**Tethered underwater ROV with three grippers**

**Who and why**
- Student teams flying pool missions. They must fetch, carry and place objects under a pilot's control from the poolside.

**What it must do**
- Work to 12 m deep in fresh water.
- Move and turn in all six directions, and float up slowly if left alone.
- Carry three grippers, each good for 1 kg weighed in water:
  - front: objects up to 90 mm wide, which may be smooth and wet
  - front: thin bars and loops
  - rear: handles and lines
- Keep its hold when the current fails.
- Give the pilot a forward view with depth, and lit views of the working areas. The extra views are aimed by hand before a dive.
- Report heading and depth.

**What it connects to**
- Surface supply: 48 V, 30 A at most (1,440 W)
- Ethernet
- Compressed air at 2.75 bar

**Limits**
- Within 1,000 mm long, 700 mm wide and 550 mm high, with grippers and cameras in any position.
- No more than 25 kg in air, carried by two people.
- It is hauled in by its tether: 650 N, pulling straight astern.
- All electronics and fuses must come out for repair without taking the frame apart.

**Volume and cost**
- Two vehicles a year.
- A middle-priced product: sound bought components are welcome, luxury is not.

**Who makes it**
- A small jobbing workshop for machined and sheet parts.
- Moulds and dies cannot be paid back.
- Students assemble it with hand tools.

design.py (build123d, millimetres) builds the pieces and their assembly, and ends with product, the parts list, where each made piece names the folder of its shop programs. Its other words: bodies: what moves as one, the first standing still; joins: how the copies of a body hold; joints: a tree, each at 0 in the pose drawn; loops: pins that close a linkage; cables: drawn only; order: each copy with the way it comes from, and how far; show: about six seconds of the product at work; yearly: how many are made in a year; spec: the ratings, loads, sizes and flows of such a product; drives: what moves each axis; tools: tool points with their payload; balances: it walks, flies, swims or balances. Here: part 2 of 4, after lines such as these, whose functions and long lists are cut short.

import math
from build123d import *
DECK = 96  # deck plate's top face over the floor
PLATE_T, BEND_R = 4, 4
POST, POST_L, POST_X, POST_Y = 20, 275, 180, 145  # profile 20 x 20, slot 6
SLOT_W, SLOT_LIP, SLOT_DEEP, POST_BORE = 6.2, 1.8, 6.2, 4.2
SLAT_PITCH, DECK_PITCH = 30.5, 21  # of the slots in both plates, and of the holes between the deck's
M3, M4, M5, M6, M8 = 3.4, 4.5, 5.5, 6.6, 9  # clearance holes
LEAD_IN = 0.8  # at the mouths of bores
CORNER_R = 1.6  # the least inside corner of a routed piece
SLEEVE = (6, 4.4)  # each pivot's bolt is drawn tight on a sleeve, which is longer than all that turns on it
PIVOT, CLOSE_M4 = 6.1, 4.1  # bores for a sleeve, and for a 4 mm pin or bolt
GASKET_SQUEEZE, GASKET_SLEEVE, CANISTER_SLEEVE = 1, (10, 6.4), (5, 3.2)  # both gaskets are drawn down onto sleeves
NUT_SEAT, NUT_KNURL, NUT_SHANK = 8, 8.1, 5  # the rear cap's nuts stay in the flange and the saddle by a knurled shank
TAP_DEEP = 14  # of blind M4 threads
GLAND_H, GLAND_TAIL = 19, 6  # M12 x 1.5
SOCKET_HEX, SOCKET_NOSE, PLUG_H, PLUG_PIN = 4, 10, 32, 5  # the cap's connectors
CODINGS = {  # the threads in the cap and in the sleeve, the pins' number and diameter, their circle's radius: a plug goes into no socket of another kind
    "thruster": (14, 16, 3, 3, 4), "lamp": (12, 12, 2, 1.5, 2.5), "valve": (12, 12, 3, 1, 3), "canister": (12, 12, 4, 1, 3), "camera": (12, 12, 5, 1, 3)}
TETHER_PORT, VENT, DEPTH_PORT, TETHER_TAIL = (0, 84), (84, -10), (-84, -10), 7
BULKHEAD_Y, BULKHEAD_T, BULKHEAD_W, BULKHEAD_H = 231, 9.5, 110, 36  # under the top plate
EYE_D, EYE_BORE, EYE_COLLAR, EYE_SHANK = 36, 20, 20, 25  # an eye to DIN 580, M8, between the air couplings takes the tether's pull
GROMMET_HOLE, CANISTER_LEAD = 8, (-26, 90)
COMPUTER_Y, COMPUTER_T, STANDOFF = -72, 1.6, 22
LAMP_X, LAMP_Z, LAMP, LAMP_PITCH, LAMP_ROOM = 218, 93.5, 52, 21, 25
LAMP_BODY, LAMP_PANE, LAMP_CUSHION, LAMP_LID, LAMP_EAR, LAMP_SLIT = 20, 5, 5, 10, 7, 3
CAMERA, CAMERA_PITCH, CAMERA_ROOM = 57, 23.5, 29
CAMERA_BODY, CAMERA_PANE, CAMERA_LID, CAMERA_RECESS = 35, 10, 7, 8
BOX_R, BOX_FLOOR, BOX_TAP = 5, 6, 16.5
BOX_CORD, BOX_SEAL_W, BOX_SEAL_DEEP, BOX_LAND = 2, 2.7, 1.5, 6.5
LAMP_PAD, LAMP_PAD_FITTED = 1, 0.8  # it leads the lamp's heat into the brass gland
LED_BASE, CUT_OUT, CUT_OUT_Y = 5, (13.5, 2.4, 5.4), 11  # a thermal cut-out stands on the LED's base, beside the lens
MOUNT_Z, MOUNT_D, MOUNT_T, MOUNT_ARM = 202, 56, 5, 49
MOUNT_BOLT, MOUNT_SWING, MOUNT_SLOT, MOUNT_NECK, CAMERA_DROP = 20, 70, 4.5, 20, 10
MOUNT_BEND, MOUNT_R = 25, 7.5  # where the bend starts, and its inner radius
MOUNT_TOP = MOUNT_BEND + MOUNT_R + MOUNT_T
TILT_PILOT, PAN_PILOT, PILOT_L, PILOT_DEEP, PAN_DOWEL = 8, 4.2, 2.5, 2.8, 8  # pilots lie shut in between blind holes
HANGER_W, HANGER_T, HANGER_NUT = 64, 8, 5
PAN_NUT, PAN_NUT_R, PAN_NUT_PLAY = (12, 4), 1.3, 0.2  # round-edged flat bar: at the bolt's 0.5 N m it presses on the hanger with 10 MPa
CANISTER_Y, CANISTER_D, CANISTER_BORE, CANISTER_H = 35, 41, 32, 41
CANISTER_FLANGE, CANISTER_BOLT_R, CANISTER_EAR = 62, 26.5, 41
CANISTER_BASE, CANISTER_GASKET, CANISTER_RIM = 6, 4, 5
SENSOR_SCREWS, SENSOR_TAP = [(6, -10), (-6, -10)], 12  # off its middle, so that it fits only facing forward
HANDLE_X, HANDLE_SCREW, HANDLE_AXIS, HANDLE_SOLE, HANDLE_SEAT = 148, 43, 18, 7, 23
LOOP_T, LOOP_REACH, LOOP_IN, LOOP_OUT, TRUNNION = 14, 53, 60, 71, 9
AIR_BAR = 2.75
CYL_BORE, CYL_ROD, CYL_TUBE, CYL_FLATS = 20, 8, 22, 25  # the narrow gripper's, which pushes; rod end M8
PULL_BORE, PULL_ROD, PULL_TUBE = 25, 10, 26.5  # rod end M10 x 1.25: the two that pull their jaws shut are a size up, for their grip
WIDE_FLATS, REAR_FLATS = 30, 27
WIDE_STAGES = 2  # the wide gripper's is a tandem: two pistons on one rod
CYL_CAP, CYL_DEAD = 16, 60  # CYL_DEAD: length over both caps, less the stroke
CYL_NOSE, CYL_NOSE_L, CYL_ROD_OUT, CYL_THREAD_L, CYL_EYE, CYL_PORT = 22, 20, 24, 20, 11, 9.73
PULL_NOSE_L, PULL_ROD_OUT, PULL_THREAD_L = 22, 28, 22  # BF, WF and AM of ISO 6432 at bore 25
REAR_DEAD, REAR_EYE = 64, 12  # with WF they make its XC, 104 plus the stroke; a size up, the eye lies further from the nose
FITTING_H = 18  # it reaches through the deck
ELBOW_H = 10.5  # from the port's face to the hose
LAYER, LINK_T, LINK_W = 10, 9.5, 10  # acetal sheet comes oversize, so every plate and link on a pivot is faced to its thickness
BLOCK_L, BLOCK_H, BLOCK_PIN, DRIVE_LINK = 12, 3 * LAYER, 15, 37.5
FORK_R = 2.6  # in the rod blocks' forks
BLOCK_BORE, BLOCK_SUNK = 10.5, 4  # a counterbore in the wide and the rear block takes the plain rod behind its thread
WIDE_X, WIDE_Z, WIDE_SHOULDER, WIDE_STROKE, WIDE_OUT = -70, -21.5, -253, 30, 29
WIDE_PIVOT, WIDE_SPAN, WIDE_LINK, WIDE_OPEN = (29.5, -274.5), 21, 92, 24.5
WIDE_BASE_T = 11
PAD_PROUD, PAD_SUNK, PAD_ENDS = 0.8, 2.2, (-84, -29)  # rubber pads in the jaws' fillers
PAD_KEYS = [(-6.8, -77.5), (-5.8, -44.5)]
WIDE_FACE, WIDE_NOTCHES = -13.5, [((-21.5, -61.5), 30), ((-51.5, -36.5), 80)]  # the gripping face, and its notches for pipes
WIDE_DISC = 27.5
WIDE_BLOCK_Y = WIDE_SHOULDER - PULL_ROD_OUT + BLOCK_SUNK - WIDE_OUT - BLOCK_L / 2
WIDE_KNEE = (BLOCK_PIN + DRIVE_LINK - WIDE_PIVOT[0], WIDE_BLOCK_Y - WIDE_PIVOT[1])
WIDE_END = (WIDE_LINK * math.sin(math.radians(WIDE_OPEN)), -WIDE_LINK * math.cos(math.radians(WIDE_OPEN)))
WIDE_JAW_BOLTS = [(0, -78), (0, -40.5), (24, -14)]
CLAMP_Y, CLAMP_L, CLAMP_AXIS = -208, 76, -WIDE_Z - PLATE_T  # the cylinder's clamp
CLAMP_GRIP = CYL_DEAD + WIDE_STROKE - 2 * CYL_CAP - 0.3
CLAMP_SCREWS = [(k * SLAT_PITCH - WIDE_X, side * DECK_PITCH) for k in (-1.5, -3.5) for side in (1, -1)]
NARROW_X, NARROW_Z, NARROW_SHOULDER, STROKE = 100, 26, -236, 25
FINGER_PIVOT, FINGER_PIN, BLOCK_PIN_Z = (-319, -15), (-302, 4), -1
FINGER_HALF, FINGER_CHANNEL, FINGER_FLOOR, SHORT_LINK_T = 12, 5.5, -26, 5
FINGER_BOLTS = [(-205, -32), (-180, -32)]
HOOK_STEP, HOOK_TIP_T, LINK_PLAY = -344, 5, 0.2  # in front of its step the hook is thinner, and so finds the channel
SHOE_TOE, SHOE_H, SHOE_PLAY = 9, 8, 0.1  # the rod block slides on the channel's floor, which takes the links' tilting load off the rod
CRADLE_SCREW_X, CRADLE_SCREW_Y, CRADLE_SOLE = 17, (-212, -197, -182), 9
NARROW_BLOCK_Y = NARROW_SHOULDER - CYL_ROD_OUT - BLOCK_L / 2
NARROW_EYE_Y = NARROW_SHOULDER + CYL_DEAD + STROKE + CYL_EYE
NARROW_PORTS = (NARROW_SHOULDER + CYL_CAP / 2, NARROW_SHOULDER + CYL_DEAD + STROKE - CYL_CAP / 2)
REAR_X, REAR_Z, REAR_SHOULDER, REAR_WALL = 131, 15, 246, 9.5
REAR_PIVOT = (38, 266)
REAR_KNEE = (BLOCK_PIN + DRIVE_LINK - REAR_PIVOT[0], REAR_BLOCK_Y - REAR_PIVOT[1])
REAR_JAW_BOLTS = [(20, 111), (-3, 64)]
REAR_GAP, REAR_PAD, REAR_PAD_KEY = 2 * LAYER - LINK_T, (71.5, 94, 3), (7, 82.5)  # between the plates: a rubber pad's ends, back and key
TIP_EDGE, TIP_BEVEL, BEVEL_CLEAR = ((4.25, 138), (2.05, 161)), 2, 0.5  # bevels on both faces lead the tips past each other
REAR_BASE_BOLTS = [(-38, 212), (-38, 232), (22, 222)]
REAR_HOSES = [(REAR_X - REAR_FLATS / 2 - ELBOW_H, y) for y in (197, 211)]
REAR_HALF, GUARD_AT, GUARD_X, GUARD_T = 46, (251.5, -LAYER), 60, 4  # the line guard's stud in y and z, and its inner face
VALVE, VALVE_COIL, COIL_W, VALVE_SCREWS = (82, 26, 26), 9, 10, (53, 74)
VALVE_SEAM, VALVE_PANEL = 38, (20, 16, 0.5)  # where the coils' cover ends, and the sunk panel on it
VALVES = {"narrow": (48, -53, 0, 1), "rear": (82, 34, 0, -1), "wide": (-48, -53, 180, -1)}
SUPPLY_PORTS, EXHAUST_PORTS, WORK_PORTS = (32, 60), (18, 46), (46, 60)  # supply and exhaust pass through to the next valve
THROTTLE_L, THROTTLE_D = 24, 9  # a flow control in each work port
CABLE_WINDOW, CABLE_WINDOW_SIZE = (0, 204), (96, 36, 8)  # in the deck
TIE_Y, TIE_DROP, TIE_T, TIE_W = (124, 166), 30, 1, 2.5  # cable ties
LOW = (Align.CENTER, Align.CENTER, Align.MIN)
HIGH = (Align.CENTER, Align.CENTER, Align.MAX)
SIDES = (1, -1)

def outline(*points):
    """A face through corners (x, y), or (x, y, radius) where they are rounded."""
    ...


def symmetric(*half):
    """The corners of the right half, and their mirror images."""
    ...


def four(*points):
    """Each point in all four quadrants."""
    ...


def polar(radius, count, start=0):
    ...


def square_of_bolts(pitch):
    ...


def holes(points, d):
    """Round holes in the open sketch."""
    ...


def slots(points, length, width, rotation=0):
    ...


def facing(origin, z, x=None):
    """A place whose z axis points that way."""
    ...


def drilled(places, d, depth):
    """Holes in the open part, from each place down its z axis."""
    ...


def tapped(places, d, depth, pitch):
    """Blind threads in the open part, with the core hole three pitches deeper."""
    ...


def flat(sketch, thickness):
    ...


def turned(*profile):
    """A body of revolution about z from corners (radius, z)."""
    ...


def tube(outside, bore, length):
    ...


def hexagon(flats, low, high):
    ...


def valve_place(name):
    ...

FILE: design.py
def make_case_screw():
    """The head of a screw of the stereo camera's case."""
    with BuildPart() as head:
        add(turned((0, 0), (1.9, 0), (1.9, 1.6, 0.8), (0, 1.6)))
        with Locations((0, 0, 1.6)), PolarLocations(0, 2, angular_range=180):
            Box(2, 0.5, 1.6, mode=Mode.SUBTRACT)
    return head.part


def make_camera_glass():
    with BuildSketch() as glass, Locations((0, -3)):
        SlotOverall(88, 17)
    return flat(glass.sketch, 1.5)


# ---------------------------------------------------------------- lamps, cameras, canister
def box_sketch(size, pitch, hole):
    with BuildSketch() as box:
        RectangleRounded(size, size, BOX_R)
        holes(square_of_bolts(pitch), hole)
    return box.sketch


def seal_path(room):
    with BuildSketch() as path:
        RectangleRounded(room + BOX_LAND, room + BOX_LAND, 7)
    return path.sketch


def box_body(size, room, depth, floor):
    """A block with its room, the O-ring's groove round it and the gland's thread, M12 x 1.5."""
    with BuildPart() as body:
        with BuildSketch():
            RectangleRounded(size, size, BOX_R)
            holes([(0, 0)], 12)
        extrude(amount=depth)
        with BuildSketch(Plane.XY.offset(depth)):
            RectangleRounded(room, room, 4)
        extrude(amount=floor - depth, mode=Mode.SUBTRACT)
        with BuildSketch(Plane.XY.offset(depth)):
            offset(seal_path(room), BOX_SEAL_W / 2)
            offset(seal_path(room), -BOX_SEAL_W / 2, mode=Mode.SUBTRACT)
        extrude(amount=-BOX_SEAL_DEEP, mode=Mode.SUBTRACT)
    return body.part


def box_seal(room):
    """An O-ring as it lies in the groove."""
    path = seal_path(room).wire()
    return Solid.sweep(Face(Wire.make_circle(BOX_CORD / 2, Plane(origin=path @ 0, z_dir=path % 0))), path)


def make_lamp_body():
    with BuildPart() as body:
        add(box_body(LAMP, LAMP_ROOM, LAMP_BODY, BOX_FLOOR))
        bolts = [Pos(x, y, LAMP_BODY) for x, y in square_of_bolts(LAMP_PITCH)]
        drilled(bolts, 4, BOX_TAP)
        drilled(bolts, 3.3, LAMP_BODY)
    return body.part


def make_lamp_window():
    return flat(box_sketch(LAMP, LAMP_PITCH, M4), LAMP_PANE)


def make_lamp_cushion():
    """It lies over the O-ring, between the bolts, whose shanks hold it by its notches."""
    with BuildSketch() as cushion:
        Rectangle(2 * LAMP_PITCH, 2 * LAMP_PITCH)
        RectangleRounded(LAMP_ROOM, 20, 4, mode=Mode.SUBTRACT)
        holes(square_of_bolts(LAMP_PITCH), M4)
    return flat(cushion.sketch, LAMP_CUSHION)


def make_lamp_lid():
    """Its ear, toward -x, is bolted to the post."""
    r, ear = LAMP / 2, POST_X - LAMP_X
    with BuildPart() as lid:
        with BuildSketch():
            half = [(r, r, BOX_R), (-r, r, BOX_R), (-r, 12.5, 4), (ear - 10, 12.5, 4)]
            add(outline(*half, *[(x, -y, radius) for x, y, radius in half[::-1]]))
            RectangleRounded(LAMP_ROOM, 20, 4, mode=Mode.SUBTRACT)
            holes(square_of_bolts(LAMP_PITCH) + [(ear, side * LAMP_EAR) for side in SIDES], M4)
        extrude(amount=LAMP_LID)
        with BuildSketch(Plane.XY.offset(LAMP_LID)), Locations((ear - 4, 0)):
            SlotOverall(22, LAMP_SLIT)
        extrude(amount=-LAMP_SLIT, mode=Mode.SUBTRACT)
    return lid.part


def module(room, depth, base, lens):
    """A square board in its holder, with a round lens that reaches the pane."""
    with BuildPart() as part:
        with BuildSketch():
            RectangleRounded(room - 0.5, room - 0.5, 4)
        extrude(amount=base)
        Cylinder(lens / 2, depth, align=LOW)
    return part.part


def make_lamp_pad():
    with BuildSketch() as pad:
        RectangleRounded(LAMP_ROOM - 2, LAMP_ROOM - 2, 4)
        holes([(0, 0)], 5)
    return flat(pad.sketch, LAMP_PAD)


def make_lamp_module():
    return module(LAMP_ROOM, LAMP_BODY - BOX_FLOOR - LAMP_PAD_FITTED, LED_BASE, 19)


def make_lamp_cut_out():
    with BuildPart() as switch:
        Box(*CUT_OUT, align=LOW)
        fillet(switch.edges().filter_by(Axis.X), 0.5)
    return switch.part


def make_camera_module():
    return module(CAMERA_ROOM, CAMERA_BODY - CAMERA_RECESS - BOX_FLOOR - 0.2, 8, 14)


def make_camera_body():
    bolts = [Pos(x, y, CAMERA_BODY) for x, y in square_of_bolts(CAMERA_PITCH)]
    with BuildPart() as body:
        add(box_body(CAMERA, CAMERA_ROOM, CAMERA_BODY, CAMERA_RECESS + BOX_FLOOR))
        with BuildSketch():
            RectangleRounded(32, 32, 3.5)
        extrude(amount=CAMERA_RECESS, mode=Mode.SUBTRACT)
        drilled(bolts[:3], M4, CAMERA_BODY)  # the upper bolts run on into the hanger
        drilled(bolts[3:], 4, BOX_TAP)
        drilled(bolts[3:], 3.3, CAMERA_BODY)
    return body.part


def make_camera_window():
    return flat(box_sketch(CAMERA, CAMERA_PITCH, M4), CAMERA_PANE)


def make_camera_lid():
    with BuildSketch() as lid:
        add(box_sketch(CAMERA, CAMERA_PITCH, M4))
        RectangleRounded(CAMERA_ROOM, CAMERA_ROOM, CORNER_R, mode=Mode.SUBTRACT)
    return flat(lid.sketch, CAMERA_LID)


HANGER_TOP = CAMERA_DROP + MOUNT_TOP - MOUNT_T


def make_camera_hanger():
    """Two T-slots in its upper edge take the pan bolts, and keep their nuts from turning."""
    with BuildSketch() as hanger:
        add(outline(*symmetric((12, 17, 4), (17, 12), (HANGER_W / 2, 12), (HANGER_W / 2, HANGER_TOP))))
        holes(square_of_bolts(CAMERA_PITCH)[:3], 4)
        for side in SIDES:
            with Locations((side * MOUNT_BOLT, HANGER_TOP)):
                SlotOverall(25, M4, 90, mode=Mode.SUBTRACT)
            with Locations((side * MOUNT_BOLT, HANGER_TOP - HANGER_NUT)):
                RectangleRounded(*[size + PAN_NUT_PLAY for size in PAN_NUT], PAN_NUT_R, align=(Align.CENTER, Align.MAX), mode=Mode.SUBTRACT)
    with BuildPart() as part:
        extrude(hanger.sketch, amount=HANGER_T)
        drilled([facing((0, HANGER_TOP, HANGER_T / 2), (0, 1, 0))], PAN_PILOT, PAN_DOWEL - PILOT_L)
    return part.part


def make_pan_nut():
    """As long as the hanger is thick, and tapped M4; it bears with its face z = 0."""
    with BuildPart() as bar:
        with BuildSketch(Plane.XZ):
            RectangleRounded(*PAN_NUT, PAN_NUT_R, align=(Align.CENTER, Align.MIN))
        extrude(amount=HANGER_T / 2, both=True)
        drilled([Pos(0, 0, PAN_NUT[1])], 4, PAN_NUT[1])
    return bar.part


def arc_slot(middle):
    with BuildSketch() as slot:
        SlotArc(Edge.make_circle(MOUNT_BOLT, start_angle=middle - MOUNT_SWING, end_angle=middle + MOUNT_SWING), MOUNT_SLOT)
    return slot.sketch


def tilt_disc():
    """The leg that lies on the post, up to the bend; without its upper slot."""
    with BuildSketch() as disc:
        Circle(MOUNT_D / 2)
        add(arc_slot(270), mode=Mode.SUBTRACT)
        with Locations((0, MOUNT_BEND)):
            Rectangle(MOUNT_D, MOUNT_D, align=(Align.CENTER, Align.MIN), mode=Mode.SUBTRACT)
    return disc.sketch


def pan_disc():
    """The leg that carries the camera, from the bend on."""
    with BuildSketch() as disc:
        start = MOUNT_T + MOUNT_R
        add(outline((start, -MOUNT_NECK / 2), (MOUNT_ARM, -MOUNT_NECK / 2), (MOUNT_ARM, MOUNT_NECK / 2), (start, MOUNT_NECK / 2)))
        with Locations((MOUNT_ARM, 0)):
            Circle(MOUNT_D / 2)
        fillet([v for v in disc.vertices() if start + 1 < v.X < MOUNT_ARM], 4)
        with Locations((MOUNT_ARM, 0)):
            for middle in (0, 180):
                add(arc_slot(middle), mode=Mode.SUBTRACT)
    return disc.sketch


def make_tilt_mount():
    """Bent sheet: one disc lies on the post at x = 0, the other carries the camera."""
    with BuildPart() as mount:
        with BuildSketch(Plane.YZ):
            add(tilt_disc())
            add(arc_slot(90), mode=Mode.SUBTRACT)
        extrude(amount=MOUNT_T)
        with BuildSketch(Plane.XZ), Locations((MOUNT_T + MOUNT_R, MOUNT_BEND)):
            Circle(MOUNT_T + MOUNT_R)
            Circle(MOUNT_R, mode=Mode.SUBTRACT)
            Rectangle(20, 20, align=(Align.MAX, Align.MIN), mode=Mode.INTERSECT)
        extrude(amount=MOUNT_NECK / 2, both=True)
        with BuildSketch(Plane.XY.offset(MOUNT_TOP)):
            add(pan_disc())
        extrude(amount=-MOUNT_T)
        drilled([facing((0, 0, 0), (-1, 0, 0)), facing((MOUNT_ARM, 0, MOUNT_TOP - MOUNT_T), (0, 0, -1))], PAN_PILOT, PILOT_DEEP)
    return mount.part


def make_tilt_pilot():
    """It stands on the floor of the post's slot; its collar lies between the lips under z = 0, its stem in the mount."""
    collar, stem = TILT_PILOT / 2 - 0.12, PAN_PILOT / 2 - 0.12
    return turned((0, -SLOT_DEEP), (stem, -SLOT_DEEP), (collar, -PILOT_DEEP), (collar, -0.2), (stem, -0.2), (stem, PILOT_L - 0.4), (stem - 0.4, PILOT_L), (0, PILOT_L))


CANISTER_BOLTS = polar(CANISTER_BOLT_R, 8, 22.5)


def make_canister_base():
    with BuildSketch() as base:
        Circle(CANISTER_FLANGE / 2)
        RectangleRounded(2 * CANISTER_EAR + 14, 16, 5)
        fillet([v for v in base.vertices() if abs(math.hypot(v.X, v.Y) - CANISTER_FLANGE / 2) < 0.1 and abs(v.Y) > 1], 4)
        holes(CANISTER_BOLTS, 3)
        holes([(side * CANISTER_EAR, 0) for side in SIDES], M4)
        holes(SENSOR_SCREWS, CLOSE_M4)
    return flat(base.sketch, CANISTER_BASE)


def make_canister_gasket():
    with BuildSketch() as gasket:
        Circle(CANISTER_FLANGE / 2)
        holes([(0, 0)], CANISTER_BORE + 2)
        holes(CANISTER_BOLTS, CANISTER_SLEEVE[0] + 0.2)
    return flat(gasket.sketch, CANISTER_GASKET + GASKET_SQUEEZE)


def make_canister_cup():
    with BuildPart() as cup:
        add(turned((CANISTER_BORE / 2, 0), (CANISTER_FLANGE / 2, 0), (CANISTER_FLANGE / 2, CANISTER_RIM), (CANISTER_D / 2, CANISTER_RIM), (CANISTER_D / 2, CANISTER_H),
                   (6, CANISTER_H), (6, CANISTER_H - BOX_FLOOR), (CANISTER_BORE / 2, CANISTER_H - BOX_FLOOR)))
        chamfer(cup.faces().sort_by(Axis.Z)[0].inner_wires()[0].edges(), LEAD_IN)
        drilled([Pos(x, y, CANISTER_RIM) for x, y in CANISTER_BOLTS], M3, CANISTER_RIM)
    return cup.part


def make_attitude_sensor():
    height = CANISTER_GASKET + CANISTER_H - BOX_FLOOR - 0.8
    with BuildPart() as sensor:
        add(turned((0, 0), (CANISTER_BORE / 2 - 0.25, 0), (CANISTER_BORE / 2 - 0.25, height, 2), (0, height)))
        drilled([facing((x, y, 0), (0, 0, -1)) for x, y in SENSOR_SCREWS], 4, SENSOR_TAP)
    return sensor.part


# ---------------------------------------------------------------- folding handles: y runs along the hinge
def make_handle_base():
    with BuildPart() as base:
        with BuildSketch():
            RectangleRounded(30, 174, 5)
        extrude(amount=HANDLE_SOLE)
        fillet(base.faces().sort_by(Axis.Z)[-1].edges(), 2)
        for side in SIDES:
            with BuildSketch(Plane.YZ):  # the end block, and the floor that the loop lies on
                floor = HANDLE_AXIS - LOOP_T / 2 - 0.2
                add(outline(*[(side * p[0], *p[1:]) for p in [(LOOP_IN, 1), (83, 1), (83, 33, 9), (LOOP_OUT + 1, 33), (LOOP_OUT + 1, floor), (LOOP_IN, floor)]]))
            extrude(amount=12.5, both=True)
            with Locations((0, side * (LOOP_IN - 5), 1)):
                Box(TRUNNION - 0.2, 9.4, HANDLE_AXIS - TRUNNION / 2 - 1.15, align=LOW)  # the trunnion's bed
        drilled([Pos(0, side * HANDLE_SCREW, HANDLE_SOLE) for side in SIDES], M5, HANDLE_SOLE)
    return base.part


def make_handle_cover():
    end = LOOP_IN - 0.3
    with BuildPart() as cover:
        with BuildSketch(Plane.YZ):
            add(outline(*symmetric((end, HANDLE_SOLE), (end, 35, 6), (49, 35, 8), (37, 27, 14))))
        extrude(amount=12, both=True)
        fillet([e for e in cover.edges() if abs(e.center().X) > 11.9 and e.center().Z > HANDLE_SOLE + 1], 4.5)
        for side in SIDES:
            with BuildSketch(Plane.XZ.offset(-side * (LOOP_IN - 5))), Locations((0, HANDLE_AXIS - 10)):
                SlotCenterToCenter(20, TRUNNION + 0.3, 90)
            extrude(amount=5.5, both=True, mode=Mode.SUBTRACT)
        screws = [Pos(0, side * HANDLE_SCREW, 40) for side in SIDES]
        drilled(screws, M5, 40)
        drilled(screws, 10, 40 - HANDLE_SEAT)
    return cover.part


def make_handle_loop():
    """The hinge is the y axis; the grip lies toward +x."""
    with BuildPart() as loop:
        with BuildSketch():
            grip = LOOP_REACH - 20
            add(outline((0, LOOP_IN), (0, LOOP_OUT), (LOOP_REACH, LOOP_OUT, 22), (LOOP_REACH, -LOOP_OUT, 22), (0, -LOOP_OUT), (0, -LOOP_IN), (grip, -LOOP_IN, 13), (grip, LOOP_IN, 13)))
            holes([(grip - 18, 20 * k) for k in (-1.5, -0.5, 0.5, 1.5)], 40)  # finger hollows
        extrude(amount=LOOP_T / 2, both=True)
        fillet([e for e in loop.edges() if abs(e.center().Z) > 1 and (e.center().X > grip + 8 or abs(e.center().Y) > LOOP_OUT - 0.1)], 2.5)
        for side in SIDES:
            with Locations(facing((0, side * LOOP_IN, 0), (0, side, 0))):
                Cylinder(LOOP_T / 2 - 0.05, LOOP_OUT - LOOP_IN - 0.1, align=LOW)
                Cylinder(TRUNNION / 2, 10, align=HIGH)
    return loop.part


# ---------------------------------------------------------------- air cylinders and valves, bought
def stage_fronts(stroke, stages):
    return [-k * (CYL_DEAD + stroke) for k in range(stages)]


def cylinder_body(stroke, port_angle, bore=CYL_BORE, rod=CYL_ROD, barrel=CYL_TUBE, flats=CYL_FLATS, stages=1, nose=CYL_NOSE_L, dead=CYL_DEAD, eye=CYL_EYE):
    """The shoulder lies on z = 0 and the rod points to +z; the eye's hole runs along y. A tandem has no eye."""
    length, fronts = dead + stroke, stage_fronts(stroke, stages)
    with BuildPart() as body:
        with BuildSketch(*[Plane.XY.offset(front - z) for front in fronts for z in (CYL_CAP, length)]):
            RegularPolygon(flats / 2, 8, major_radius=False, rotation=22.5)
        extrude(amount=CYL_CAP)
        Cylinder(barrel / 2, stages * length, align=HIGH)
        Cylinder(CYL_NOSE / 2, nose, align=LOW)
        if stages == 1:
            with BuildSketch(Plane.XY.offset(-length)):
                Circle(CYL_NOSE / 2)
                Rectangle(CYL_NOSE + 1, 16, mode=Mode.INTERSECT)
            extrude(amount=-eye - 9)
            drilled([facing((0, 10, -length - eye), (0, 1, 0))], 8.1, 20)
        drilled([Pos(0, 0, front - CYL_CAP) for front in fronts], bore, length - 2 * CYL_CAP)
        drilled([Pos(0, 0, nose)], rod + 0.1, nose + CYL_CAP - fronts[-1])
        drilled(cylinder_ports(stroke, port_angle, flats, stages, dead), CYL_PORT, 5.5)
    return body.part


def cylinder_ports(stroke, angle, flats=CYL_FLATS, stages=1, dead=CYL_DEAD):
    """From the front: each stage's port that pulls, then its port that pushes."""
    return [Rot(0, 0, angle) * facing((flats / 2, 0, front + z), (1, 0, 0), (0, 0, 1))
            for front in stage_fronts(stroke, stages) for z in (-CYL_CAP / 2, CYL_CAP / 2 - dead - stroke)]


def cylinder_rod(stroke, bore=CYL_BORE, rod=CYL_ROD, stages=1, tip=CYL_ROD_OUT + CYL_THREAD_L, dead=CYL_DEAD):
    low = CYL_CAP - dead - stroke + 0.05
    top, piston, r = -CYL_CAP - stroke - 0.05, bore / 2 - 0.05, rod / 2
    pistons = [(x, front + z) for front in stage_fronts(stroke, stages)[::-1] for x, z in [(r, low), (piston, low), (piston, top), (r, top)]]
    return turned((0, pistons[0][1]), *pistons[1:], (r, tip - 0.7), (r - 0.7, tip), (0, tip))


def make_wide_cylinder():
    return cylinder_body(WIDE_STROKE, -90, PULL_BORE, PULL_ROD, PULL_TUBE, WIDE_FLATS, WIDE_STAGES, PULL_NOSE_L)


def make_narrow_cylinder():
    return cylinder_body(STROKE, -90)


def make_rear_cylinder():
    return cylinder_body(STROKE, 0, PULL_BORE, PULL_ROD, PULL_TUBE, REAR_FLATS, nose=PULL_NOSE_L, dead=REAR_DEAD, eye=REAR_EYE)


def make_long_piston_rod():
    return cylinder_rod(WIDE_STROKE, PULL_BORE, PULL_ROD, WIDE_STAGES, PULL_ROD_OUT + PULL_THREAD_L)


def make_piston_rod():
    return cylinder_rod(STROKE)


def make_rear_piston_rod():
    return cylinder_rod(STROKE, PULL_BORE, PULL_ROD, tip=PULL_ROD_OUT + PULL_THREAD_L, dead=REAR_DEAD)


def make_air_fitting():
    with BuildPart() as fitting:
        add(hexagon(12, 0, 6))
        add(turned((0, -5), (CYL_PORT / 2, -5), (CYL_PORT / 2, 1), (5, 1), (5, 16), (4, 16), (4, FITTING_H), (0, FITTING_H)))
        drilled([Pos(0, 0, FITTING_H)], 4.1, FITTING_H + 5)
    return fitting.part


def swivel_fitting(*sides):
    """A hose goes in from each of those sides along x."""
    mouths = [facing((12 * side, 0, ELBOW_H), (side, 0, 0)) for side in sides]
    with BuildPart() as fitting:
        add(hexagon(12, 0, 3))
        add(turned((0, -5), (CYL_PORT / 2, -5), (CYL_PORT / 2, 1), (5.4, 1), (5.4, 16, 3), (0, 16)))
        with Locations(*mouths):
            Cylinder(4.5, 12, align=HIGH)
        drilled(mouths, 4.1, 12)
        drilled([Pos(0, 0, 11)], 3, 16)
    return fitting.part


def make_air_elbow():
    return swivel_fitting(1)


def make_air_tee():
    return swivel_fitting(*SIDES)


VALVE_OVER = Pos(0, 0, -VALVE[2]) * Rot(180, 0, 0)


def make_valve():
    """It hangs under z = 0, along x from its two coils, either way up; supply and exhaust lie toward +y."""
    length, width, height = VALVE
    with BuildPart() as valve:
        with Locations(((length + VALVE_COIL) / 2, 0, 0)):
            Box(length - VALVE_COIL, width, height, align=HIGH)
        fillet(valve.edges().filter_by(Axis.Z), 3)
        with Locations(Pos(), VALVE_OVER), Locations(((VALVE_COIL + VALVE_SEAM) / 2, 0, 0)):
            Box(*VALVE_PANEL, align=HIGH, mode=Mode.SUBTRACT)
        with BuildSketch(Plane.YZ.offset(VALVE_SEAM)), Locations((0, -height / 2)):
            Rectangle(width, height)
            Rectangle(width - 1, height - 1, mode=Mode.SUBTRACT)
        extrude(amount=0.6, mode=Mode.SUBTRACT)
        drilled([face * Pos(x, 0, 0) for face in (Pos(), VALVE_OVER) for x in VALVE_SCREWS], 3, 7)
        drilled([facing((x, width / 2, -height / 2), (0, 1, 0)) for x in SUPPLY_PORTS + EXHAUST_PORTS], 6, 8)
        drilled([facing((x, -width / 2, -height / 2), (0, -1, 0)) for x in WORK_PORTS], 4, 8)
    return valve.part


def make_valve_coil():
    """Both coils, side by side in one potted block."""
    with BuildPart() as coil:
        with Locations((VALVE_COIL / 2, 0, -1)):
            Box(VALVE_COIL, 2 * COIL_W, VALVE[2] - 2, align=HIGH)
    return coil.part


def make_flow_control():
    """Its stem points to -z and its needle to +x; the hose goes in from +z."""
    r = THROTTLE_D / 2
    with BuildPart() as control:
        add(turned((0, -8), (1.6, -8), (2, -7.6), (2, 1), (r, 1), (r, THROTTLE_L, 1), (0, THROTTLE_L)))
        with Locations(facing((0, 0, 8), (1, 0, 0))):
            Cylinder(3.5, 11, align=LOW)
        drilled([Pos(0, 0, THROTTLE_L)], 4.1, 10)
        drilled([Pos(0, 0, THROTTLE_L)], 2, THROTTLE_L + 8)
    return control.part


def make_blanking_plug():
    return turned((0, -8), (2.5, -8), (3, -7.5), (3, 4), (4, 4), (4, 10, 1), (0, 10))


# ---------------------------------------------------------------- wide gripper
def make_cylinder_clamp():
    """One half, its back on z = 0. Cheeks on the flats of the caps keep the cylinder from turning."""
    cheek, shoulder = WIDE_FLATS / 2 + 0.1, CLAMP_GRIP / 2
    with BuildPart() as clamp:
        with BuildSketch():
            with Locations(((CLAMP_SCREWS[0][0] + CLAMP_SCREWS[-1][0]) / 2, 0)):
                RectangleRounded(2 * SLAT_PITCH + 14, CLAMP_L, 4)
            with Locations((0, shoulder + 10), (0, -shoulder - 10)):
                Rectangle(2 * cheek, 20, mode=Mode.SUBTRACT)
            holes(four((cheek - 2.2, shoulder + 2.2)), 6.4)  # reliefs for the caps' edges
            holes(CLAMP_SCREWS, M4)
        extrude(amount=CLAMP_AXIS - 0.25)
        drilled([facing((0, CLAMP_L / 2, CLAMP_AXIS), (0, 1, 0))], PULL_TUBE, CLAMP_L)
    return clamp.part

def make_wide_gripper_base():
    """It is screwed onto the cylinder's nose, levelled, and locked from below; z runs forward."""
    reach = WIDE_SHOULDER - WIDE_PIVOT[1]
    with BuildPart() as base:
        with BuildSketch() as wall:
            RectangleRounded(122, 27, 2)
            Circle(WIDE_DISC)
            fillet([v for v in wall.vertices() if abs(math.hypot(v.X, v.Y) - WIDE_DISC) < 0.1 and abs(v.Y) > 1], 6)
            holes([(0, 0)], CYL_NOSE)
            holes(four((5.5, 20)), 3)
        extrude(amount=WIDE_BASE_T)
        with BuildSketch(), Locations(*four((WIDE_PIVOT[0] + WIDE_SPAN / 2, 0))):
            RectangleRounded(WIDE_SPAN + 12, LAYER, 2)
        extrude(amount=reach + 6)
        drilled([facing((x, LAYER / 2, reach), (0, 1, 0)) for x, _ in four((WIDE_PIVOT[0], 0), (WIDE_PIVOT[0] + WIDE_SPAN, 0))], PIVOT, LAYER)
        drilled([facing((0, -WIDE_DISC, WIDE_BASE_T / 2), (0, -1, 0))], 5, WIDE_DISC)  # for a set screw
    return base.part


def rod_block(right):
    """A block on the rod's thread with a fork for a drive link at its left, and those corners at its right."""
    top, gap = BLOCK_H / 2, LAYER / 2
    fork = [(-20, top, 1), (-20, gap), (-8, gap, FORK_R), (-8, -gap, FORK_R), (-20, -gap), (-20, -top, 1)]
    with BuildPart() as block:
        with BuildSketch():
            add(outline(*fork, *(right or [(-p[0], *p[1:]) for p in fork[::-1]])))
            holes([(0, 0)], PULL_ROD)
        extrude(amount=BLOCK_L)
        drilled([Pos(0, 0, BLOCK_SUNK)], BLOCK_BORE, BLOCK_SUNK)
    return block.part


def make_wide_rod_block():
    with BuildPart() as block:
        add(rod_block(None))
        drilled([facing((side * BLOCK_PIN, BLOCK_H / 2, BLOCK_L / 2), (0, 1, 0)) for side in SIDES], 4, BLOCK_H)
    return block.part


def link(length, thickness, first_bore=PIVOT):
    with BuildSketch() as bar:
        SlotCenterPoint((length / 2, 0), (0, 0), LINK_W)
        holes([(0, 0)], first_bore)
        holes([(length, 0)], PIVOT)
    return flat(bar.sketch, thickness)


def make_drive_link():
    """Its first end turns on the rod block's pin."""
    return link(DRIVE_LINK, LINK_T, CLOSE_M4)


def curved_link():
    with BuildSketch() as bar:
        SlotArc(Edge.make_three_point_arc((0, 0), WIDE_KNEE, WIDE_END), LINK_W)
    return bar.sketch


def make_outer_link():
    with BuildSketch() as bar:
        add(curved_link())
        holes([(0, 0), WIDE_END], PIVOT)
    return flat(bar.sketch, LINK_T)


def make_inner_link():
    """Its thorn holds thin pipes close to the base."""
    with BuildSketch() as bar:
        add(curved_link())
        add(outline((10.5, -65, 0.6), (17, -58, 10), (26.5, -57.5, 3), (22, -45), (29, -50), (36, -80), (25, -66, 16)))
        holes([(0, 0), WIDE_KNEE, WIDE_END], PIVOT)
    return flat(bar.sketch, LINK_T)


def before_the_jaw(deeper):
    """The room in front of a wide jaw's gripping face, and so much of the jaw itself."""
    with BuildSketch() as room:
        add(outline((-40, -90), (WIDE_FACE + deeper, -90), (WIDE_FACE + deeper, 0), (-40, 0)))
        for middle, d in WIDE_NOTCHES:
            with Locations(middle):
                Circle(d / 2 + deeper)
    return room.sketch


def pad_keys(points):
    """Round keys in the open sketch, their necks toward -x."""
    with Locations(*points):
        Circle(2.3)
        Rectangle(7, 3.2, align=(Align.MAX, Align.CENTER))


def pad_seat():
    with BuildSketch() as seat:
        add(before_the_jaw(PAD_SUNK))
        pad_keys(PAD_KEYS)
    return seat.sketch


def wide_jaw_sketch(bolt_hole=CLOSE_M4):
    """The origin is the inner link's pivot."""
    with BuildSketch() as jaw:
        add(outline((-6, 6.5, 5), (26, 6.5, 6), (31, -25, 70), (28, -57, 50), (17, -78, 20), (3, -84, 14), (WIDE_FACE, -84, 1), (WIDE_FACE, -23), (-6.5, -9, 20)))
        add(before_the_jaw(0), mode=Mode.SUBTRACT)
        add(outline((6, -5, 3), (18, -5, 3), (21, -36, 50), (17, -61, 25), (4, -78, 2.6), (2.5, -58, 15), (0, -51, 2.6), (6.5, -45, 5), (5.5, -36, 5), (-3, -31, 2.6), (-2, -22, 8)), mode=Mode.SUBTRACT)
        holes([(0, 0), (WIDE_SPAN, 0)], PIVOT)
        holes(WIDE_JAW_BOLTS, bolt_hole)
    return jaw.sketch


def make_wide_jaw_plate():
    return flat(wide_jaw_sketch(), LAYER)


def make_wide_jaw_sole():
    """The lowest plate, tapped M4 for the bolts of the stack."""
    return flat(wide_jaw_sketch(4), LAYER)


def make_wide_jaw_filler():
    """It ends short of the links."""
    with BuildSketch() as filler:
        add(wide_jaw_sketch())
        with Locations((0, -8.5)):
            Rectangle(80, 20, align=(Align.CENTER, Align.MIN), mode=Mode.SUBTRACT)
        add(pad_seat(), mode=Mode.SUBTRACT)
    return flat(filler.sketch, LAYER)


def make_wide_jaw_pad():
    """Two keys hold it in its filler, and the plates shut it in."""
    with BuildSketch() as pad:
        add(pad_seat())
        add(before_the_jaw(-PAD_PROUD), mode=Mode.SUBTRACT)
        add(outline((-20, PAD_ENDS[0]), (0, PAD_ENDS[0]), (0, PAD_ENDS[1]), (-20, PAD_ENDS[1])), mode=Mode.INTERSECT)
    return flat(pad.sketch, LAYER)


# ---------------------------------------------------------------- narrow gripper
SHORT_LINK = math.dist(FINGER_PIN, (NARROW_BLOCK_Y, BLOCK_PIN_Z))


def make_cylinder_cradle():
    """x from the cylinder's axis; y and z as in the frame."""
    with BuildPart() as cradle:
        with BuildSketch():
            with Locations((0, -184)):
                Rectangle(44, 96)
            with Locations((0, -207), (0, -165)):
                Rectangle(64, 13)
            holes([(side * 27, y) for side in SIDES for y in (-207, -165)], M4)
        extrude(amount=CRADLE_SOLE)
        with Locations((0, NARROW_SHOULDER + (CYL_DEAD + STROKE) / 2, 0)):
            Box(24, CYL_DEAD + STROKE - 2 * CYL_CAP - 1, NARROW_Z - 5, align=LOW)
        with Locations((0, NARROW_EYE_Y, 0)):
            Box(28, 20, NARROW_Z - 8, align=LOW)
        drilled([facing((0, NARROW_SHOULDER, NARROW_Z), (0, -1, 0))], CYL_TUBE + 0.2, CYL_DEAD + STROKE)
        drilled([Pos(0, y, CRADLE_SOLE) for y in NARROW_PORTS], 15, CRADLE_SOLE)
        drilled([Pos(0, NARROW_EYE_Y, NARROW_Z)], M8, NARROW_Z)
        screws = [Pos(side * CRADLE_SCREW_X, y, CRADLE_SOLE) for side in SIDES for y in CRADLE_SCREW_Y]
        drilled(screws, M4, CRADLE_SOLE)
        with BuildSketch(Plane.XY.offset(CRADLE_SOLE)), Locations(*[(p.position.X, p.position.Y) for p in screws]):
            RegularPolygon(3.8, 6, major_radius=False, rotation=30)
        extrude(amount=-5, mode=Mode.SUBTRACT)
    return cradle.part


def fixed_finger(side):
    """One half: its outer face lies on z = 0, the floor of the channel stands proud toward z = -side."""
    with BuildPart() as half:
        with BuildSketch():
            add(outline((-170, -PLATE_T), (-245, -PLATE_T), (-249, -16, 6), (-302, -16, 4), (-310, -5), (-358, -5, 2), (-368, -15, 8), (-379, -15, 12), (-394, 0, 20), (-407, 12, 0.6),
                        (-401, -17, 55), (-375, -49, 8), (-349, -49, 2), (-341, -40, 4), (-170, -40)))
            holes([FINGER_PIVOT], PIVOT)
            holes(FINGER_BOLTS, M4)
        extrude(amount=-side * FINGER_HALF)
        with BuildSketch(Plane.XY.offset(-side * FINGER_HALF)):
            add(outline((-160, FINGER_FLOOR), (-331, FINGER_FLOOR, 4), (-338, -11.5, 3), (-384, -11.5, 2), (-398, -30), (-415, -30), (-415, 20), (-160, 20)))
        extrude(amount=FINGER_CHANNEL, both=True, mode=Mode.SUBTRACT)
    return half.part


def make_right_fixed_finger():
    return fixed_finger(1)


def make_left_fixed_finger():
    return fixed_finger(-1)


def make_finger_mount():
    with BuildPart() as mount:
        with BuildSketch():
            add(outline((-172, -PLATE_T), (-234, -PLATE_T), (-234, -40, 25), (-172, -40, 3)))
            holes(FINGER_BOLTS, M4)
        extrude(amount=LAYER)
        tapped([facing((y, -PLATE_T, LAYER / 2), (0, 1, 0)) for y in CRADLE_SCREW_Y], 4, TAP_DEEP, 0.7)
    return mount.part


def make_hook_finger():
    with BuildPart() as finger:
        with BuildSketch():
            add(outline((-371, 50.5, 1.5), (-344, 62.5, 20), (-329, 64, 3), (-314, 45, 4), (-313.5, 28, 6), (-295, 10, 8), (-296, -2, 6), (-309, -9, 6), (-312, -23, 6),
                        (-326, -23, 6.5), (-327, -7, 5), (-319, 1, 6), (-333, 19, 4), (-331, 36, 14), (-340, 49, 8)))
            holes([FINGER_PIVOT, FINGER_PIN], PIVOT)
        extrude(amount=LAYER)
        with Locations((HOOK_STEP, 55, 0), (HOOK_STEP, 55, LAYER)):
            Box(40, 40, LAYER - HOOK_TIP_T, align=(Align.MAX, Align.CENTER, Align.CENTER), mode=Mode.SUBTRACT)
    return finger.part


def make_short_link():
    return link(SHORT_LINK, SHORT_LINK_T)


def make_narrow_rod_block():
    pin, sole = BLOCK_PIN_Z - NARROW_Z, FINGER_FLOOR + SHOE_PLAY - NARROW_Z
    with BuildPart() as block:
        with BuildSketch():
            add(outline(*symmetric((LAYER / 2, sole), (LAYER / 2, -15, 3), (16, -15, 3), (16, 11, 3))))
            holes([(0, 0)], CYL_ROD)
        extrude(amount=BLOCK_L)
        with BuildSketch(Plane.XY.offset(BLOCK_L)), Locations((0, sole + SHOE_H / 2)):
            Rectangle(LAYER, SHOE_H)
        extrude(amount=SHOE_TOE)
        drilled([facing((LAYER / 2, pin, BLOCK_L / 2), (1, 0, 0))], PIVOT, LAYER)
    return block.part


# ---------------------------------------------------------------- rear gripper
def make_rear_gripper_base():
    """x and z from the cylinder's axis; y as in the frame."""
    under = -REAR_Z - PLATE_T
    with BuildPart() as base:
        with BuildSketch(Plane.XZ.offset(-REAR_SHOULDER)):
            add(outline((-REAR_HALF, under - 10, 3), (REAR_HALF, under - 10, 3), (REAR_HALF, 25, 3), (-30, 25, 3), (-REAR_HALF, 12, 3)))  # the rear cap passes its corner
            holes([(0, 0)], CYL_NOSE + 0.4)
        extrude(amount=-REAR_WALL)
        with BuildSketch(Plane.XY.offset(under)):
            add(outline((-44, 204, 5), (29, 204, 5), (29, REAR_SHOULDER + 1), (-44, REAR_SHOULDER + 1)))
            holes(REAR_BASE_BOLTS, M4)
            slots([(x - REAR_X, y - 8) for x, y in REAR_HOSES[1:]], 30, 14, 90)
        extrude(amount=-10)
        for side, layer in [(1, 1), (1, -1), (-1, 0), (-1, -2)]:
            x, y = side * REAR_PIVOT[0], REAR_PIVOT[1]
            with BuildSketch(Plane.XY.offset(layer * LAYER)):
                add(outline((x - 8, REAR_SHOULDER + 1), (x + 8, REAR_SHOULDER + 1), (x + 8, y + 8, 8), (x - 8, y + 8, 8)))
                holes([(x, y)], PIVOT)
            extrude(amount=LAYER / 2, both=True)
        drilled([facing((REAR_HALF, *GUARD_AT), (1, 0, 0))], 7, 14)  # for an insert
    return base.part


def make_line_guard():
    """It keeps lines out of the right jaw's pivot."""
    with BuildSketch() as guard:
        add(outline(*symmetric((7, -11, 4), (7, 32, 4))))
        holes([(0, 0)], 6)
    return flat(guard.sketch, GUARD_T)


def make_rear_rod_block():
    with BuildPart() as block:
        top, tongue = BLOCK_H / 2, LAYER / 2
        add(rod_block([(8, -top, 1), (8, -tongue, FORK_R), (20, -tongue), (20, tongue), (8, tongue, FORK_R), (8, top, 1)]))
        drilled([facing((side * BLOCK_PIN, BLOCK_H / 2, BLOCK_L / 2), (0, 1, 0)) for side in SIDES], PIVOT, BLOCK_H)
    return block.part


def make_rear_drive_link():
    return link(DRIVE_LINK, LINK_T)


def rear_jaw_outline():
    """The origin is its pivot."""
    return outline((10, 157, 3), (2.5, 156, 3), (5, 130, 50), (0, 110, 25), (-10, 99, 1.5), (-2, 90, 8), (-3, 79, 6), (-15, 69, 1.5), (-8, 52, 10), (-9.5, -9.5, 9),
                   (8.5, -9.5, 9), (23, 32, 100), (31, 64, 100), (31, 95, 80), (22, 129, 100))


BEVEL_LINE = [(x - BEVEL_CLEAR, y) for x, y in TIP_EDGE]  # where the bevel's slope runs out, beside the plate


def make_rear_jaw_plate():
    reach, (start, end) = TIP_BEVEL + BEVEL_CLEAR, (Vector(p) for p in BEVEL_LINE)
    with BuildPart() as jaw:
        with BuildSketch():
            add(rear_jaw_outline())
            holes([(0, 0), REAR_KNEE], PIVOT)
            holes(REAR_JAW_BOLTS, CLOSE_M4)
            holes([(7.5, 150)], 3)
        extrude(amount=LINK_T)
        with BuildPart(mode=Mode.PRIVATE) as bevel:
            with BuildSketch():
                SlotCenterPoint((start + end) / 2, end, 2 * reach)
            extrude(amount=reach - 0.1, taper=45)
        add(bevel.part, mode=Mode.SUBTRACT)
        add(mirror(bevel.part, Plane.XY.offset(LINK_T / 2), mode=Mode.PRIVATE), mode=Mode.SUBTRACT)
    return jaw.part


def rear_pad_seat():
    low, high, back = REAR_PAD
    with BuildSketch() as seat:
        add(outline((-20, low), (back, low, 2), (back, high, 2), (-20, high)))
        pad_keys([REAR_PAD_KEY])
    return seat.sketch


def make_rear_jaw_filler():
    """It spaces two plates and holds a pad; it stands back from where the other jaw passes."""
    with BuildSketch() as filler:
        add(outline((-8.5, 58.5, 5), (3, 58.5, 5), (21, 88, 20), (25.5, 117, 4.5), (15, 116, 4.5), (0, 99, 6), (0, 77), (-8.5, 68, 3)))
        add(rear_pad_seat(), mode=Mode.SUBTRACT)
        holes(REAR_JAW_BOLTS, CLOSE_M4)
    return flat(filler.sketch, REAR_GAP)


def make_rear_jaw_pad():
    """It stands proud of the pocket between the teeth; its key holds it in the filler, and the plates shut it in."""
    with BuildSketch() as pad:
        offset(rear_jaw_outline(), PAD_PROUD)
        add(rear_pad_seat(), mode=Mode.INTERSECT)
    return flat(pad.sketch, LAYER)


# ---------------------------------------------------------------- the pivots' sleeves
SLEEVES = {"Link sleeve": 2 * LAYER + LINK_T, "Wide jaw sleeve": 5 * LAYER, "Rear jaw sleeve": 4 * LAYER + LINK_T, "Rear base sleeve": 3.5 * LAYER + LINK_T / 2,
           "Hook sleeve": 2 * FINGER_HALF, "Short link sleeve": LAYER + 2 * (LINK_PLAY + SHORT_LINK_T)}


def pivot_sleeve(name):
    return tube(*SLEEVE, SLEEVES[name])


# ---------------------------------------------------------------- standard parts
HEX = {3: (5.5, 2), 4: (7, 2.8), 5: (8, 3.5), 6: (10, 4), 8: (13, 5.3)}  # across flats, head height
FLANGE_HEAD = {3: (7, 3.6), 4: (9, 4.8), 6: (14.2, 6.6)}  # flange diameter, head height
NUT_HEIGHT, LOCK_NUT_HEIGHT = {3: 2.4, 4: 3.2, 5: 4.7, 6: 5.2, 8: 6.8}, {3: 4, 4: 5, 5: 6.2, 6: 9.1, 8: 9.2}
PITCH = {2.5: 0.45, 3: 0.5, 4: 0.7, 5: 0.8, 6: 1, 8: 1.25}


def shank(d, length):
    return turned((0, -length), (0.38 * d, -length), (d / 2, 0.12 * d - length), (d / 2, 0), (0, 0))


def flange(d):
    r = FLANGE_HEAD[d][0] / 2
    return turned((0, 0), (r, 0), (r, 0.18 * d), (HEX[d][0] / 2 - 0.2, 0.4 * d), (0, 0.4 * d))


def flange_bolt(d, length):
    return shank(d, length) + flange(d) + hexagon(HEX[d][0], 0.1, FLANGE_HEAD[d][1])


def hex_bolt(d, length):
    return shank(d, length) + hexagon(HEX[d][0], 0, HEX[d][1])


def cap_screw(d, length):
    r = {2.5: 2.25, 3: 2.75, 4: 3.5, 5: 4.25}[d]
    return shank(d, length) + turned((0, 0), (r, 0), (r, d), (0, d)) - hexagon({2.5: 2, 3: 2.5, 4: 3, 5: 4}[d], 0.45 * d, d)


def button_screw(d, length):
    r, h = {3: 2.85, 4: 3.8, 5: 4.75, 8: 7}[d], 0.55 * d
    return shank(d, length) + turned((0, 0), (r, 0), (r, 0.3 * h), (0.55 * r, h), (0, h)) - hexagon({3: 2, 4: 2.5, 5: 3, 8: 5}[d], 0.2 * d, h)


def countersunk_screw(d, length):
    return shank(d, length) + turned((0, -1.12 * d), (1.12 * d, 0), (0, 0)) - hexagon(0.65 * d, -0.4 * d, 0)


def nut(d):
    return hexagon(HEX[d][0], 0, NUT_HEIGHT[d]) - Cylinder(d / 2, 4 * d)


def lock_nut(d):
    return nut(d) + tube(0.92 * HEX[d][0], d, LOCK_NUT_HEIGHT[d])


def flange_nut(d):
    return flange(d) + hexagon(HEX[d][0], 0.1, {4: 4.6, 6: 6}[d]) - Cylinder(d / 2, 4 * d)


def flange_lock_nut(d):
    return flange_nut(d) + tube(0.92 * HEX[d][0], d, LOCK_NUT_HEIGHT[d])


def make_captive_nut():
    return flange_nut(6) + turned((3, -NUT_SHANK), (NUT_KNURL / 2 - 0.5, -NUT_SHANK), (NUT_KNURL / 2, 0.5 - NUT_SHANK), (NUT_KNURL / 2, 0), (3, 0))


def stud(d, length):
    return turned((0, -length), (d / 2, -length), (d / 2, 0), (0, 0))


def o_ring(bore, cord):
    return Torus((bore + cord) / 2, cord / 2)


def make_dowel_pin():
    return turned((0, 0), (1.6, 0), (2, 0.4), (2, PAN_DOWEL - 0.4), (1.6, PAN_DOWEL), (0, PAN_DOWEL))


def make_spring_pin():
    return turned((1.2, 0), (1.6, 0), (2, 0.75), (2, BLOCK_H - 0.75), (1.6, BLOCK_H), (1.2, BLOCK_H)) - Pos(0, -2) * Box(0.5, 4, BLOCK_H, align=LOW)


def make_grommet():
    """The plate lies from z = 0 to its thickness."""
    r = GROMMET_HOLE / 2
    return turned((2.3, -1.5), (r + 1, -1.5), (r + 1.5, 0), (r, 0), (r, PLATE_T), (r + 1.5, PLATE_T), (r + 1, PLATE_T + 1.5), (2.3, PLATE_T + 1.5))


def make_edge_strip():
    with BuildSketch() as window:
        RectangleRounded(*CABLE_WINDOW_SIZE)
    with BuildPart() as strip:
        with BuildSketch(Plane.XY.offset(-1.5), Plane.XY.offset(PLATE_T)):
            offset(window.sketch, 3)
        extrude(amount=1.5)
        extrude(window.sketch, amount=PLATE_T)
        with BuildSketch(Plane.XY.offset(-1.5)):
            offset(window.sketch, -1.5)
        extrude(amount=PLATE_T + 3, mode=Mode.SUBTRACT)
    return strip.part


def cable_tie(width, height):
    """Closed round a room that lies from x = 0 and y = 0 up, with its head outside."""
    with BuildPart() as tie:
        with BuildSketch(), Locations((width / 2, height / 2)):
            RectangleRounded(width + 2 * TIE_T, height + 2 * TIE_T, 1.5)
            RectangleRounded(width, height, 0.5, mode=Mode.SUBTRACT)
        extrude(amount=TIE_W / 2, both=True)
        with Locations((5, height + 1.8, 0)):
            Box(5, 3.6, 4.7)
    return tie.part


def make_slot_nut():
    """Its shoulders lie on z = 0, under the lips of a slot that runs along x; a sprung ball on the slot's floor keeps it where it is pushed."""
    with BuildPart() as slider:
        with BuildSketch(Plane.YZ.offset(-3.5)):
            add(outline(*symmetric((3.4, -3.1), (5, -1.5), (5, 0), (2.9, 0), (2.9, 1.3))))
        extrude(amount=11)
        with Locations((5, 0, SLOT_LIP - SLOT_DEEP + 1.5)):
            Sphere(1.5)
        Cylinder(2, 10, mode=Mode.SUBTRACT)
    return slider.part


def make_eye_bolt():
    """The ring lies in the xz plane."""
    with BuildPart() as bolt:
        add(shank(8, EYE_SHANK))
        add(turned((0, 0), (EYE_COLLAR / 2, 0), (EYE_COLLAR / 2, 3), (2, 6), (0, 6)))
        with Locations(Location((0, 0, EYE_D / 2 + 0.5), (90, 0, 0))):
            Torus((EYE_D + EYE_BORE) / 4, (EYE_D - EYE_BORE) / 4)
    return bolt.part


def gland(thread, flats, height, bore, tail=GLAND_TAIL):
    with BuildPart() as part:
        r = flats / 2
        add(turned((0, -tail), (thread / 2, -tail), (thread / 2, 0.7), (r - 1, 0.7), (r - 1, 6), (r - 0.2, 6), (r - 0.2, height, 2.4), (0, height)))
        add(hexagon(flats, 0, 4.5))
        add(hexagon(flats, 6, 0.65 * height))
        if bore:
            drilled([Pos(0, 0, height)], bore, height + tail)
    return part.part


def make_tether_connector():
    with BuildPart() as connector:
        add(turned((0, -TETHER_TAIL), (10, -TETHER_TAIL), (10, 1), (12.5, 1), (12.5, 24, 1), (9, 24), (9, 14), (0, 14)))
        add(hexagon(27, 0, 6))
        drilled([facing((0, 0, -TETHER_TAIL), (0, 0, -1))], 12.4, TETHER_TAIL)
    return connector.part


def cap_socket(kind):
    port_thread, sleeve, count, pin, circle = CODINGS[kind]
    with BuildPart() as socket:
        add(shank(port_thread, GLAND_TAIL))
        add(hexagon(port_thread + 4, 0, SOCKET_HEX))
        Cylinder(sleeve / 2, SOCKET_HEX + SOCKET_NOSE, align=LOW)
        drilled([Pos(x, y, SOCKET_HEX + SOCKET_NOSE) for x, y in polar(circle, count, 90)], pin + 0.1, PLUG_PIN + 1)
    return socket.part


def cable_plug(kind):
    _, sleeve, count, pin, circle = CODINGS[kind]
    nose, r = SOCKET_HEX + SOCKET_NOSE, sleeve / 2
    with BuildPart() as plug:
        add(turned((r, SOCKET_HEX + 1), (r + 2, SOCKET_HEX + 1), (r + 2, nose + 6, 1), (5.5, nose + 6), (4.2, PLUG_H), (0, PLUG_H), (0, nose), (r, nose)))
        with Locations(*[(x, y, nose) for x, y in polar(circle, count, 90)]):
            Cylinder(pin / 2, PLUG_PIN, align=HIGH)
    return plug.part


def make_depth_sensor():
    return shank(12, GLAND_TAIL) + hexagon(16, 0, 9) - Pos(0, 0, 9) * Cylinder(2, 4)


def make_air_coupling():
    with BuildPart() as coupling:
        add(turned((0, -BULKHEAD_T - 12), (6, -BULKHEAD_T - 12), (6, 1), (5, 1), (5, 20), (0, 20)))
        add(hexagon(15, 0, 6))
        drilled([Pos(0, 0, 20)], 4, 20 + BULKHEAD_T + 8)
        drilled([facing((0, -6, -BULKHEAD_T - 7), (0, -1, 0))], 6.1, 6)
    return coupling.part


def make_nose_nut():
    return hexagon(27, 0, 6) - Cylinder(CYL_NOSE / 2, 20)


def make_standoff():
    return hexagon(5, 0, STANDOFF) - Cylinder(1.25, 3 * STANDOFF)


# ================================================================ where each copy sits, in the order of assembly
UP, DOWN, FORWARD, BACK = (0, 0, 1), (0, 0, -1), (0, -1, 0), (0, 1, 0)
FLIP = Rot(180, 0, 0)
PLACES, BODIES, ORDER, JOINS, JOINTS, LOOPS, DRIVES, TOOLS, CABLES = {}, {"frame": []}, [], [], [], [], [], [], []


def world(place, *offset):
    """A point of that place, measured from the floor."""
    return [round(v, 3) for v in (Pos(0, 0, DECK) * place * Pos(*offset or (0, 0, 0))).position]


def aim(place, way=UP):
    return [round(v, 5) + 0.0 for v in (place * Pos(*way)).position - place.position]


def copies(piece, places, body="frame"):
    """Lists new copies of a piece and gives their names."""
    first = len(PLACES.setdefault(piece, []))
    PLACES[piece] += [Pos(0, 0, DECK) * place for place in places]
    names = [f"{piece}-{k + 1}" for k in range(first, len(PLACES[piece]))]
    BODIES.setdefault(body, []).extend(names)
    return names


def step(steps, names, way, travel):
    steps.append({"put": names, "from": list(way), "travel": travel})


def put(steps, piece, places, travel=20, way=None, body="frame", singly=False):
    """New copies and their steps; each comes along its own z axis unless a way is given."""
    places = places if isinstance(places, list) else [places]
    names, ways = copies(piece, places, body), {}
    for name, place in zip(names, places):
        ways.setdefault((tuple(way or aim(place)), singly and name), []).append(name)
    for (direction, _), together in ways.items():
        step(steps, together, direction, travel)
    return names


def group(steps, name, inner, way, travel):
    steps.append({"group": name, "steps": inner})
    step(steps, ["@" + name], way, travel)


def over(place, points, z=0):
    return [place * Pos(x, y, z) for x, y in points]


def under(place, points, z=0):
    return [p * FLIP for p in over(place, points, z)]


def hinge(name, on, place, way=UP, **more):
    JOINTS.append({"name": name, "type": "hinge", "on": on, "moves": name, "at": world(place), "axis": aim(place, way), **more})


def loop(first, second, place):
    LOOPS.append({"between": [first, second], "at": world(place), "axis": aim(place)})


def air_cylinder(steps, name, body_piece, rod_piece, place, stroke, out, pulls, bore=CYL_BORE, rod=CYL_ROD, stages=1):
    """A cylinder whose rod is drawn so far out; its joint counts the way that shuts the gripper, from one end of the stroke to the other."""
    pair = copies(body_piece, [place]) + copies(rod_piece, [place * Pos(0, 0, out)], name)
    step(steps, pair, UP, 40)
    JOINTS.append({"name": name, "type": "slide", "on": "frame", "moves": name, "at": world(place), "axis": aim(place, DOWN if pulls else UP),
                   "range": [out - stroke, out] if pulls else [-out, stroke - out]})
    force = int(stages * AIR_BAR / 10 * math.pi / 4 * (bore ** 2 - rod ** 2 * pulls))  # before friction
    DRIVES.append({"joint": name, "by": pair, "rated": force, "peak": force, "speed": 60})


def pivot(steps, place, top, bottom, bolt, length, body, sleeve=None):
    """A bolt down through a stack at that place, and its lock nut; where the stack turns, a sleeve goes in first."""
    if sleeve:
        put(steps, sleeve, place * Pos(0, 0, top - SLEEVES[sleeve]), top - bottom + 3, body=body)
    put(steps, bolt, place * Pos(0, 0, top), length + 3, body=body)
    put(steps, "Lock nut M4", place * Pos(0, 0, bottom) * FLIP, 12, body=body)


def layer(place, k, thickness=LINK_T):
    return place * Pos(0, 0, k * LAYER - thickness / 2)


LINKS_TOP = LAYER + LINK_T / 2
HERE = Pos()

# ---- the deck, with its valves
step(ORDER, copies("Deck plate", [Rot(0, 180, 0)]), UP, 10)
put(ORDER, "Grommet", over(HERE, REAR_HOSES, -PLATE_T), 10)
put(ORDER, "Edge strip", over(HERE, [CABLE_WINDOW], -PLATE_T), 10)
VALVE_AT = {name: valve_place(name) * (HERE if side > 0 else VALVE_OVER) for name, (*_, side) in VALVES.items()}
valves = {name: copies("Solenoid valve", [place]) + copies("Valve coil", [place]) for name, place in VALVE_AT.items()}
for name, unit in valves.items():
    step(ORDER, unit, DOWN, 30)
    mouths = [facing(p.position, aim(p, FORWARD), DOWN) for p in over(VALVE_AT[name], [(x, -VALVE[1] / 2) for x in WORK_PORTS], -VALVE[2] / 2)]
    JOINS += [[control, unit[0], "press"] for control in put(ORDER, "Flow control", mouths, 12)]  # the port's collet grips the stem
plugs = put(ORDER, "Blanking plug", [VALVE_AT["rear"] * facing((ports[1], VALVE[1] / 2, -VALVE[2] / 2), BACK) for ports in (SUPPLY_PORTS, EXHAUST_PORTS)])
JOINS += [[plug, valves["rear"][0], "press"] for plug in plugs]  # the last valve's onward ports; a collet grips each plug
put(ORDER, "Button screw M3x10", [valve_place(name) * Pos(x, 0, PLATE_T) for name in VALVES for x in VALVE_SCREWS])

# ---- wide gripper
WIDE = Pos(WIDE_X, 0, WIDE_Z)
WIDE_AXIS = WIDE * facing((0, WIDE_SHOULDER, 0), FORWARD)
steps = []
air_cylinder(steps, "wide rod", "Wide cylinder", "Long piston rod", WIDE_AXIS, WIDE_STROKE, WIDE_OUT, True, PULL_BORE, PULL_ROD, WIDE_STAGES)
put(steps, "Wide gripper base", WIDE_AXIS, 90)
put(steps, "Set screw", WIDE_AXIS * facing((0, -CYL_NOSE / 2 - 16, WIDE_BASE_T / 2), (0, -1, 0)))
block = WIDE * facing((0, WIDE_BLOCK_Y + BLOCK_L / 2, 0), FORWARD)
wide_block = put(steps, "Wide rod block", block, 30, body="wide rod")
put(steps, "Rod nut M10", block * Pos(0, 0, BLOCK_L), body="wide rod")
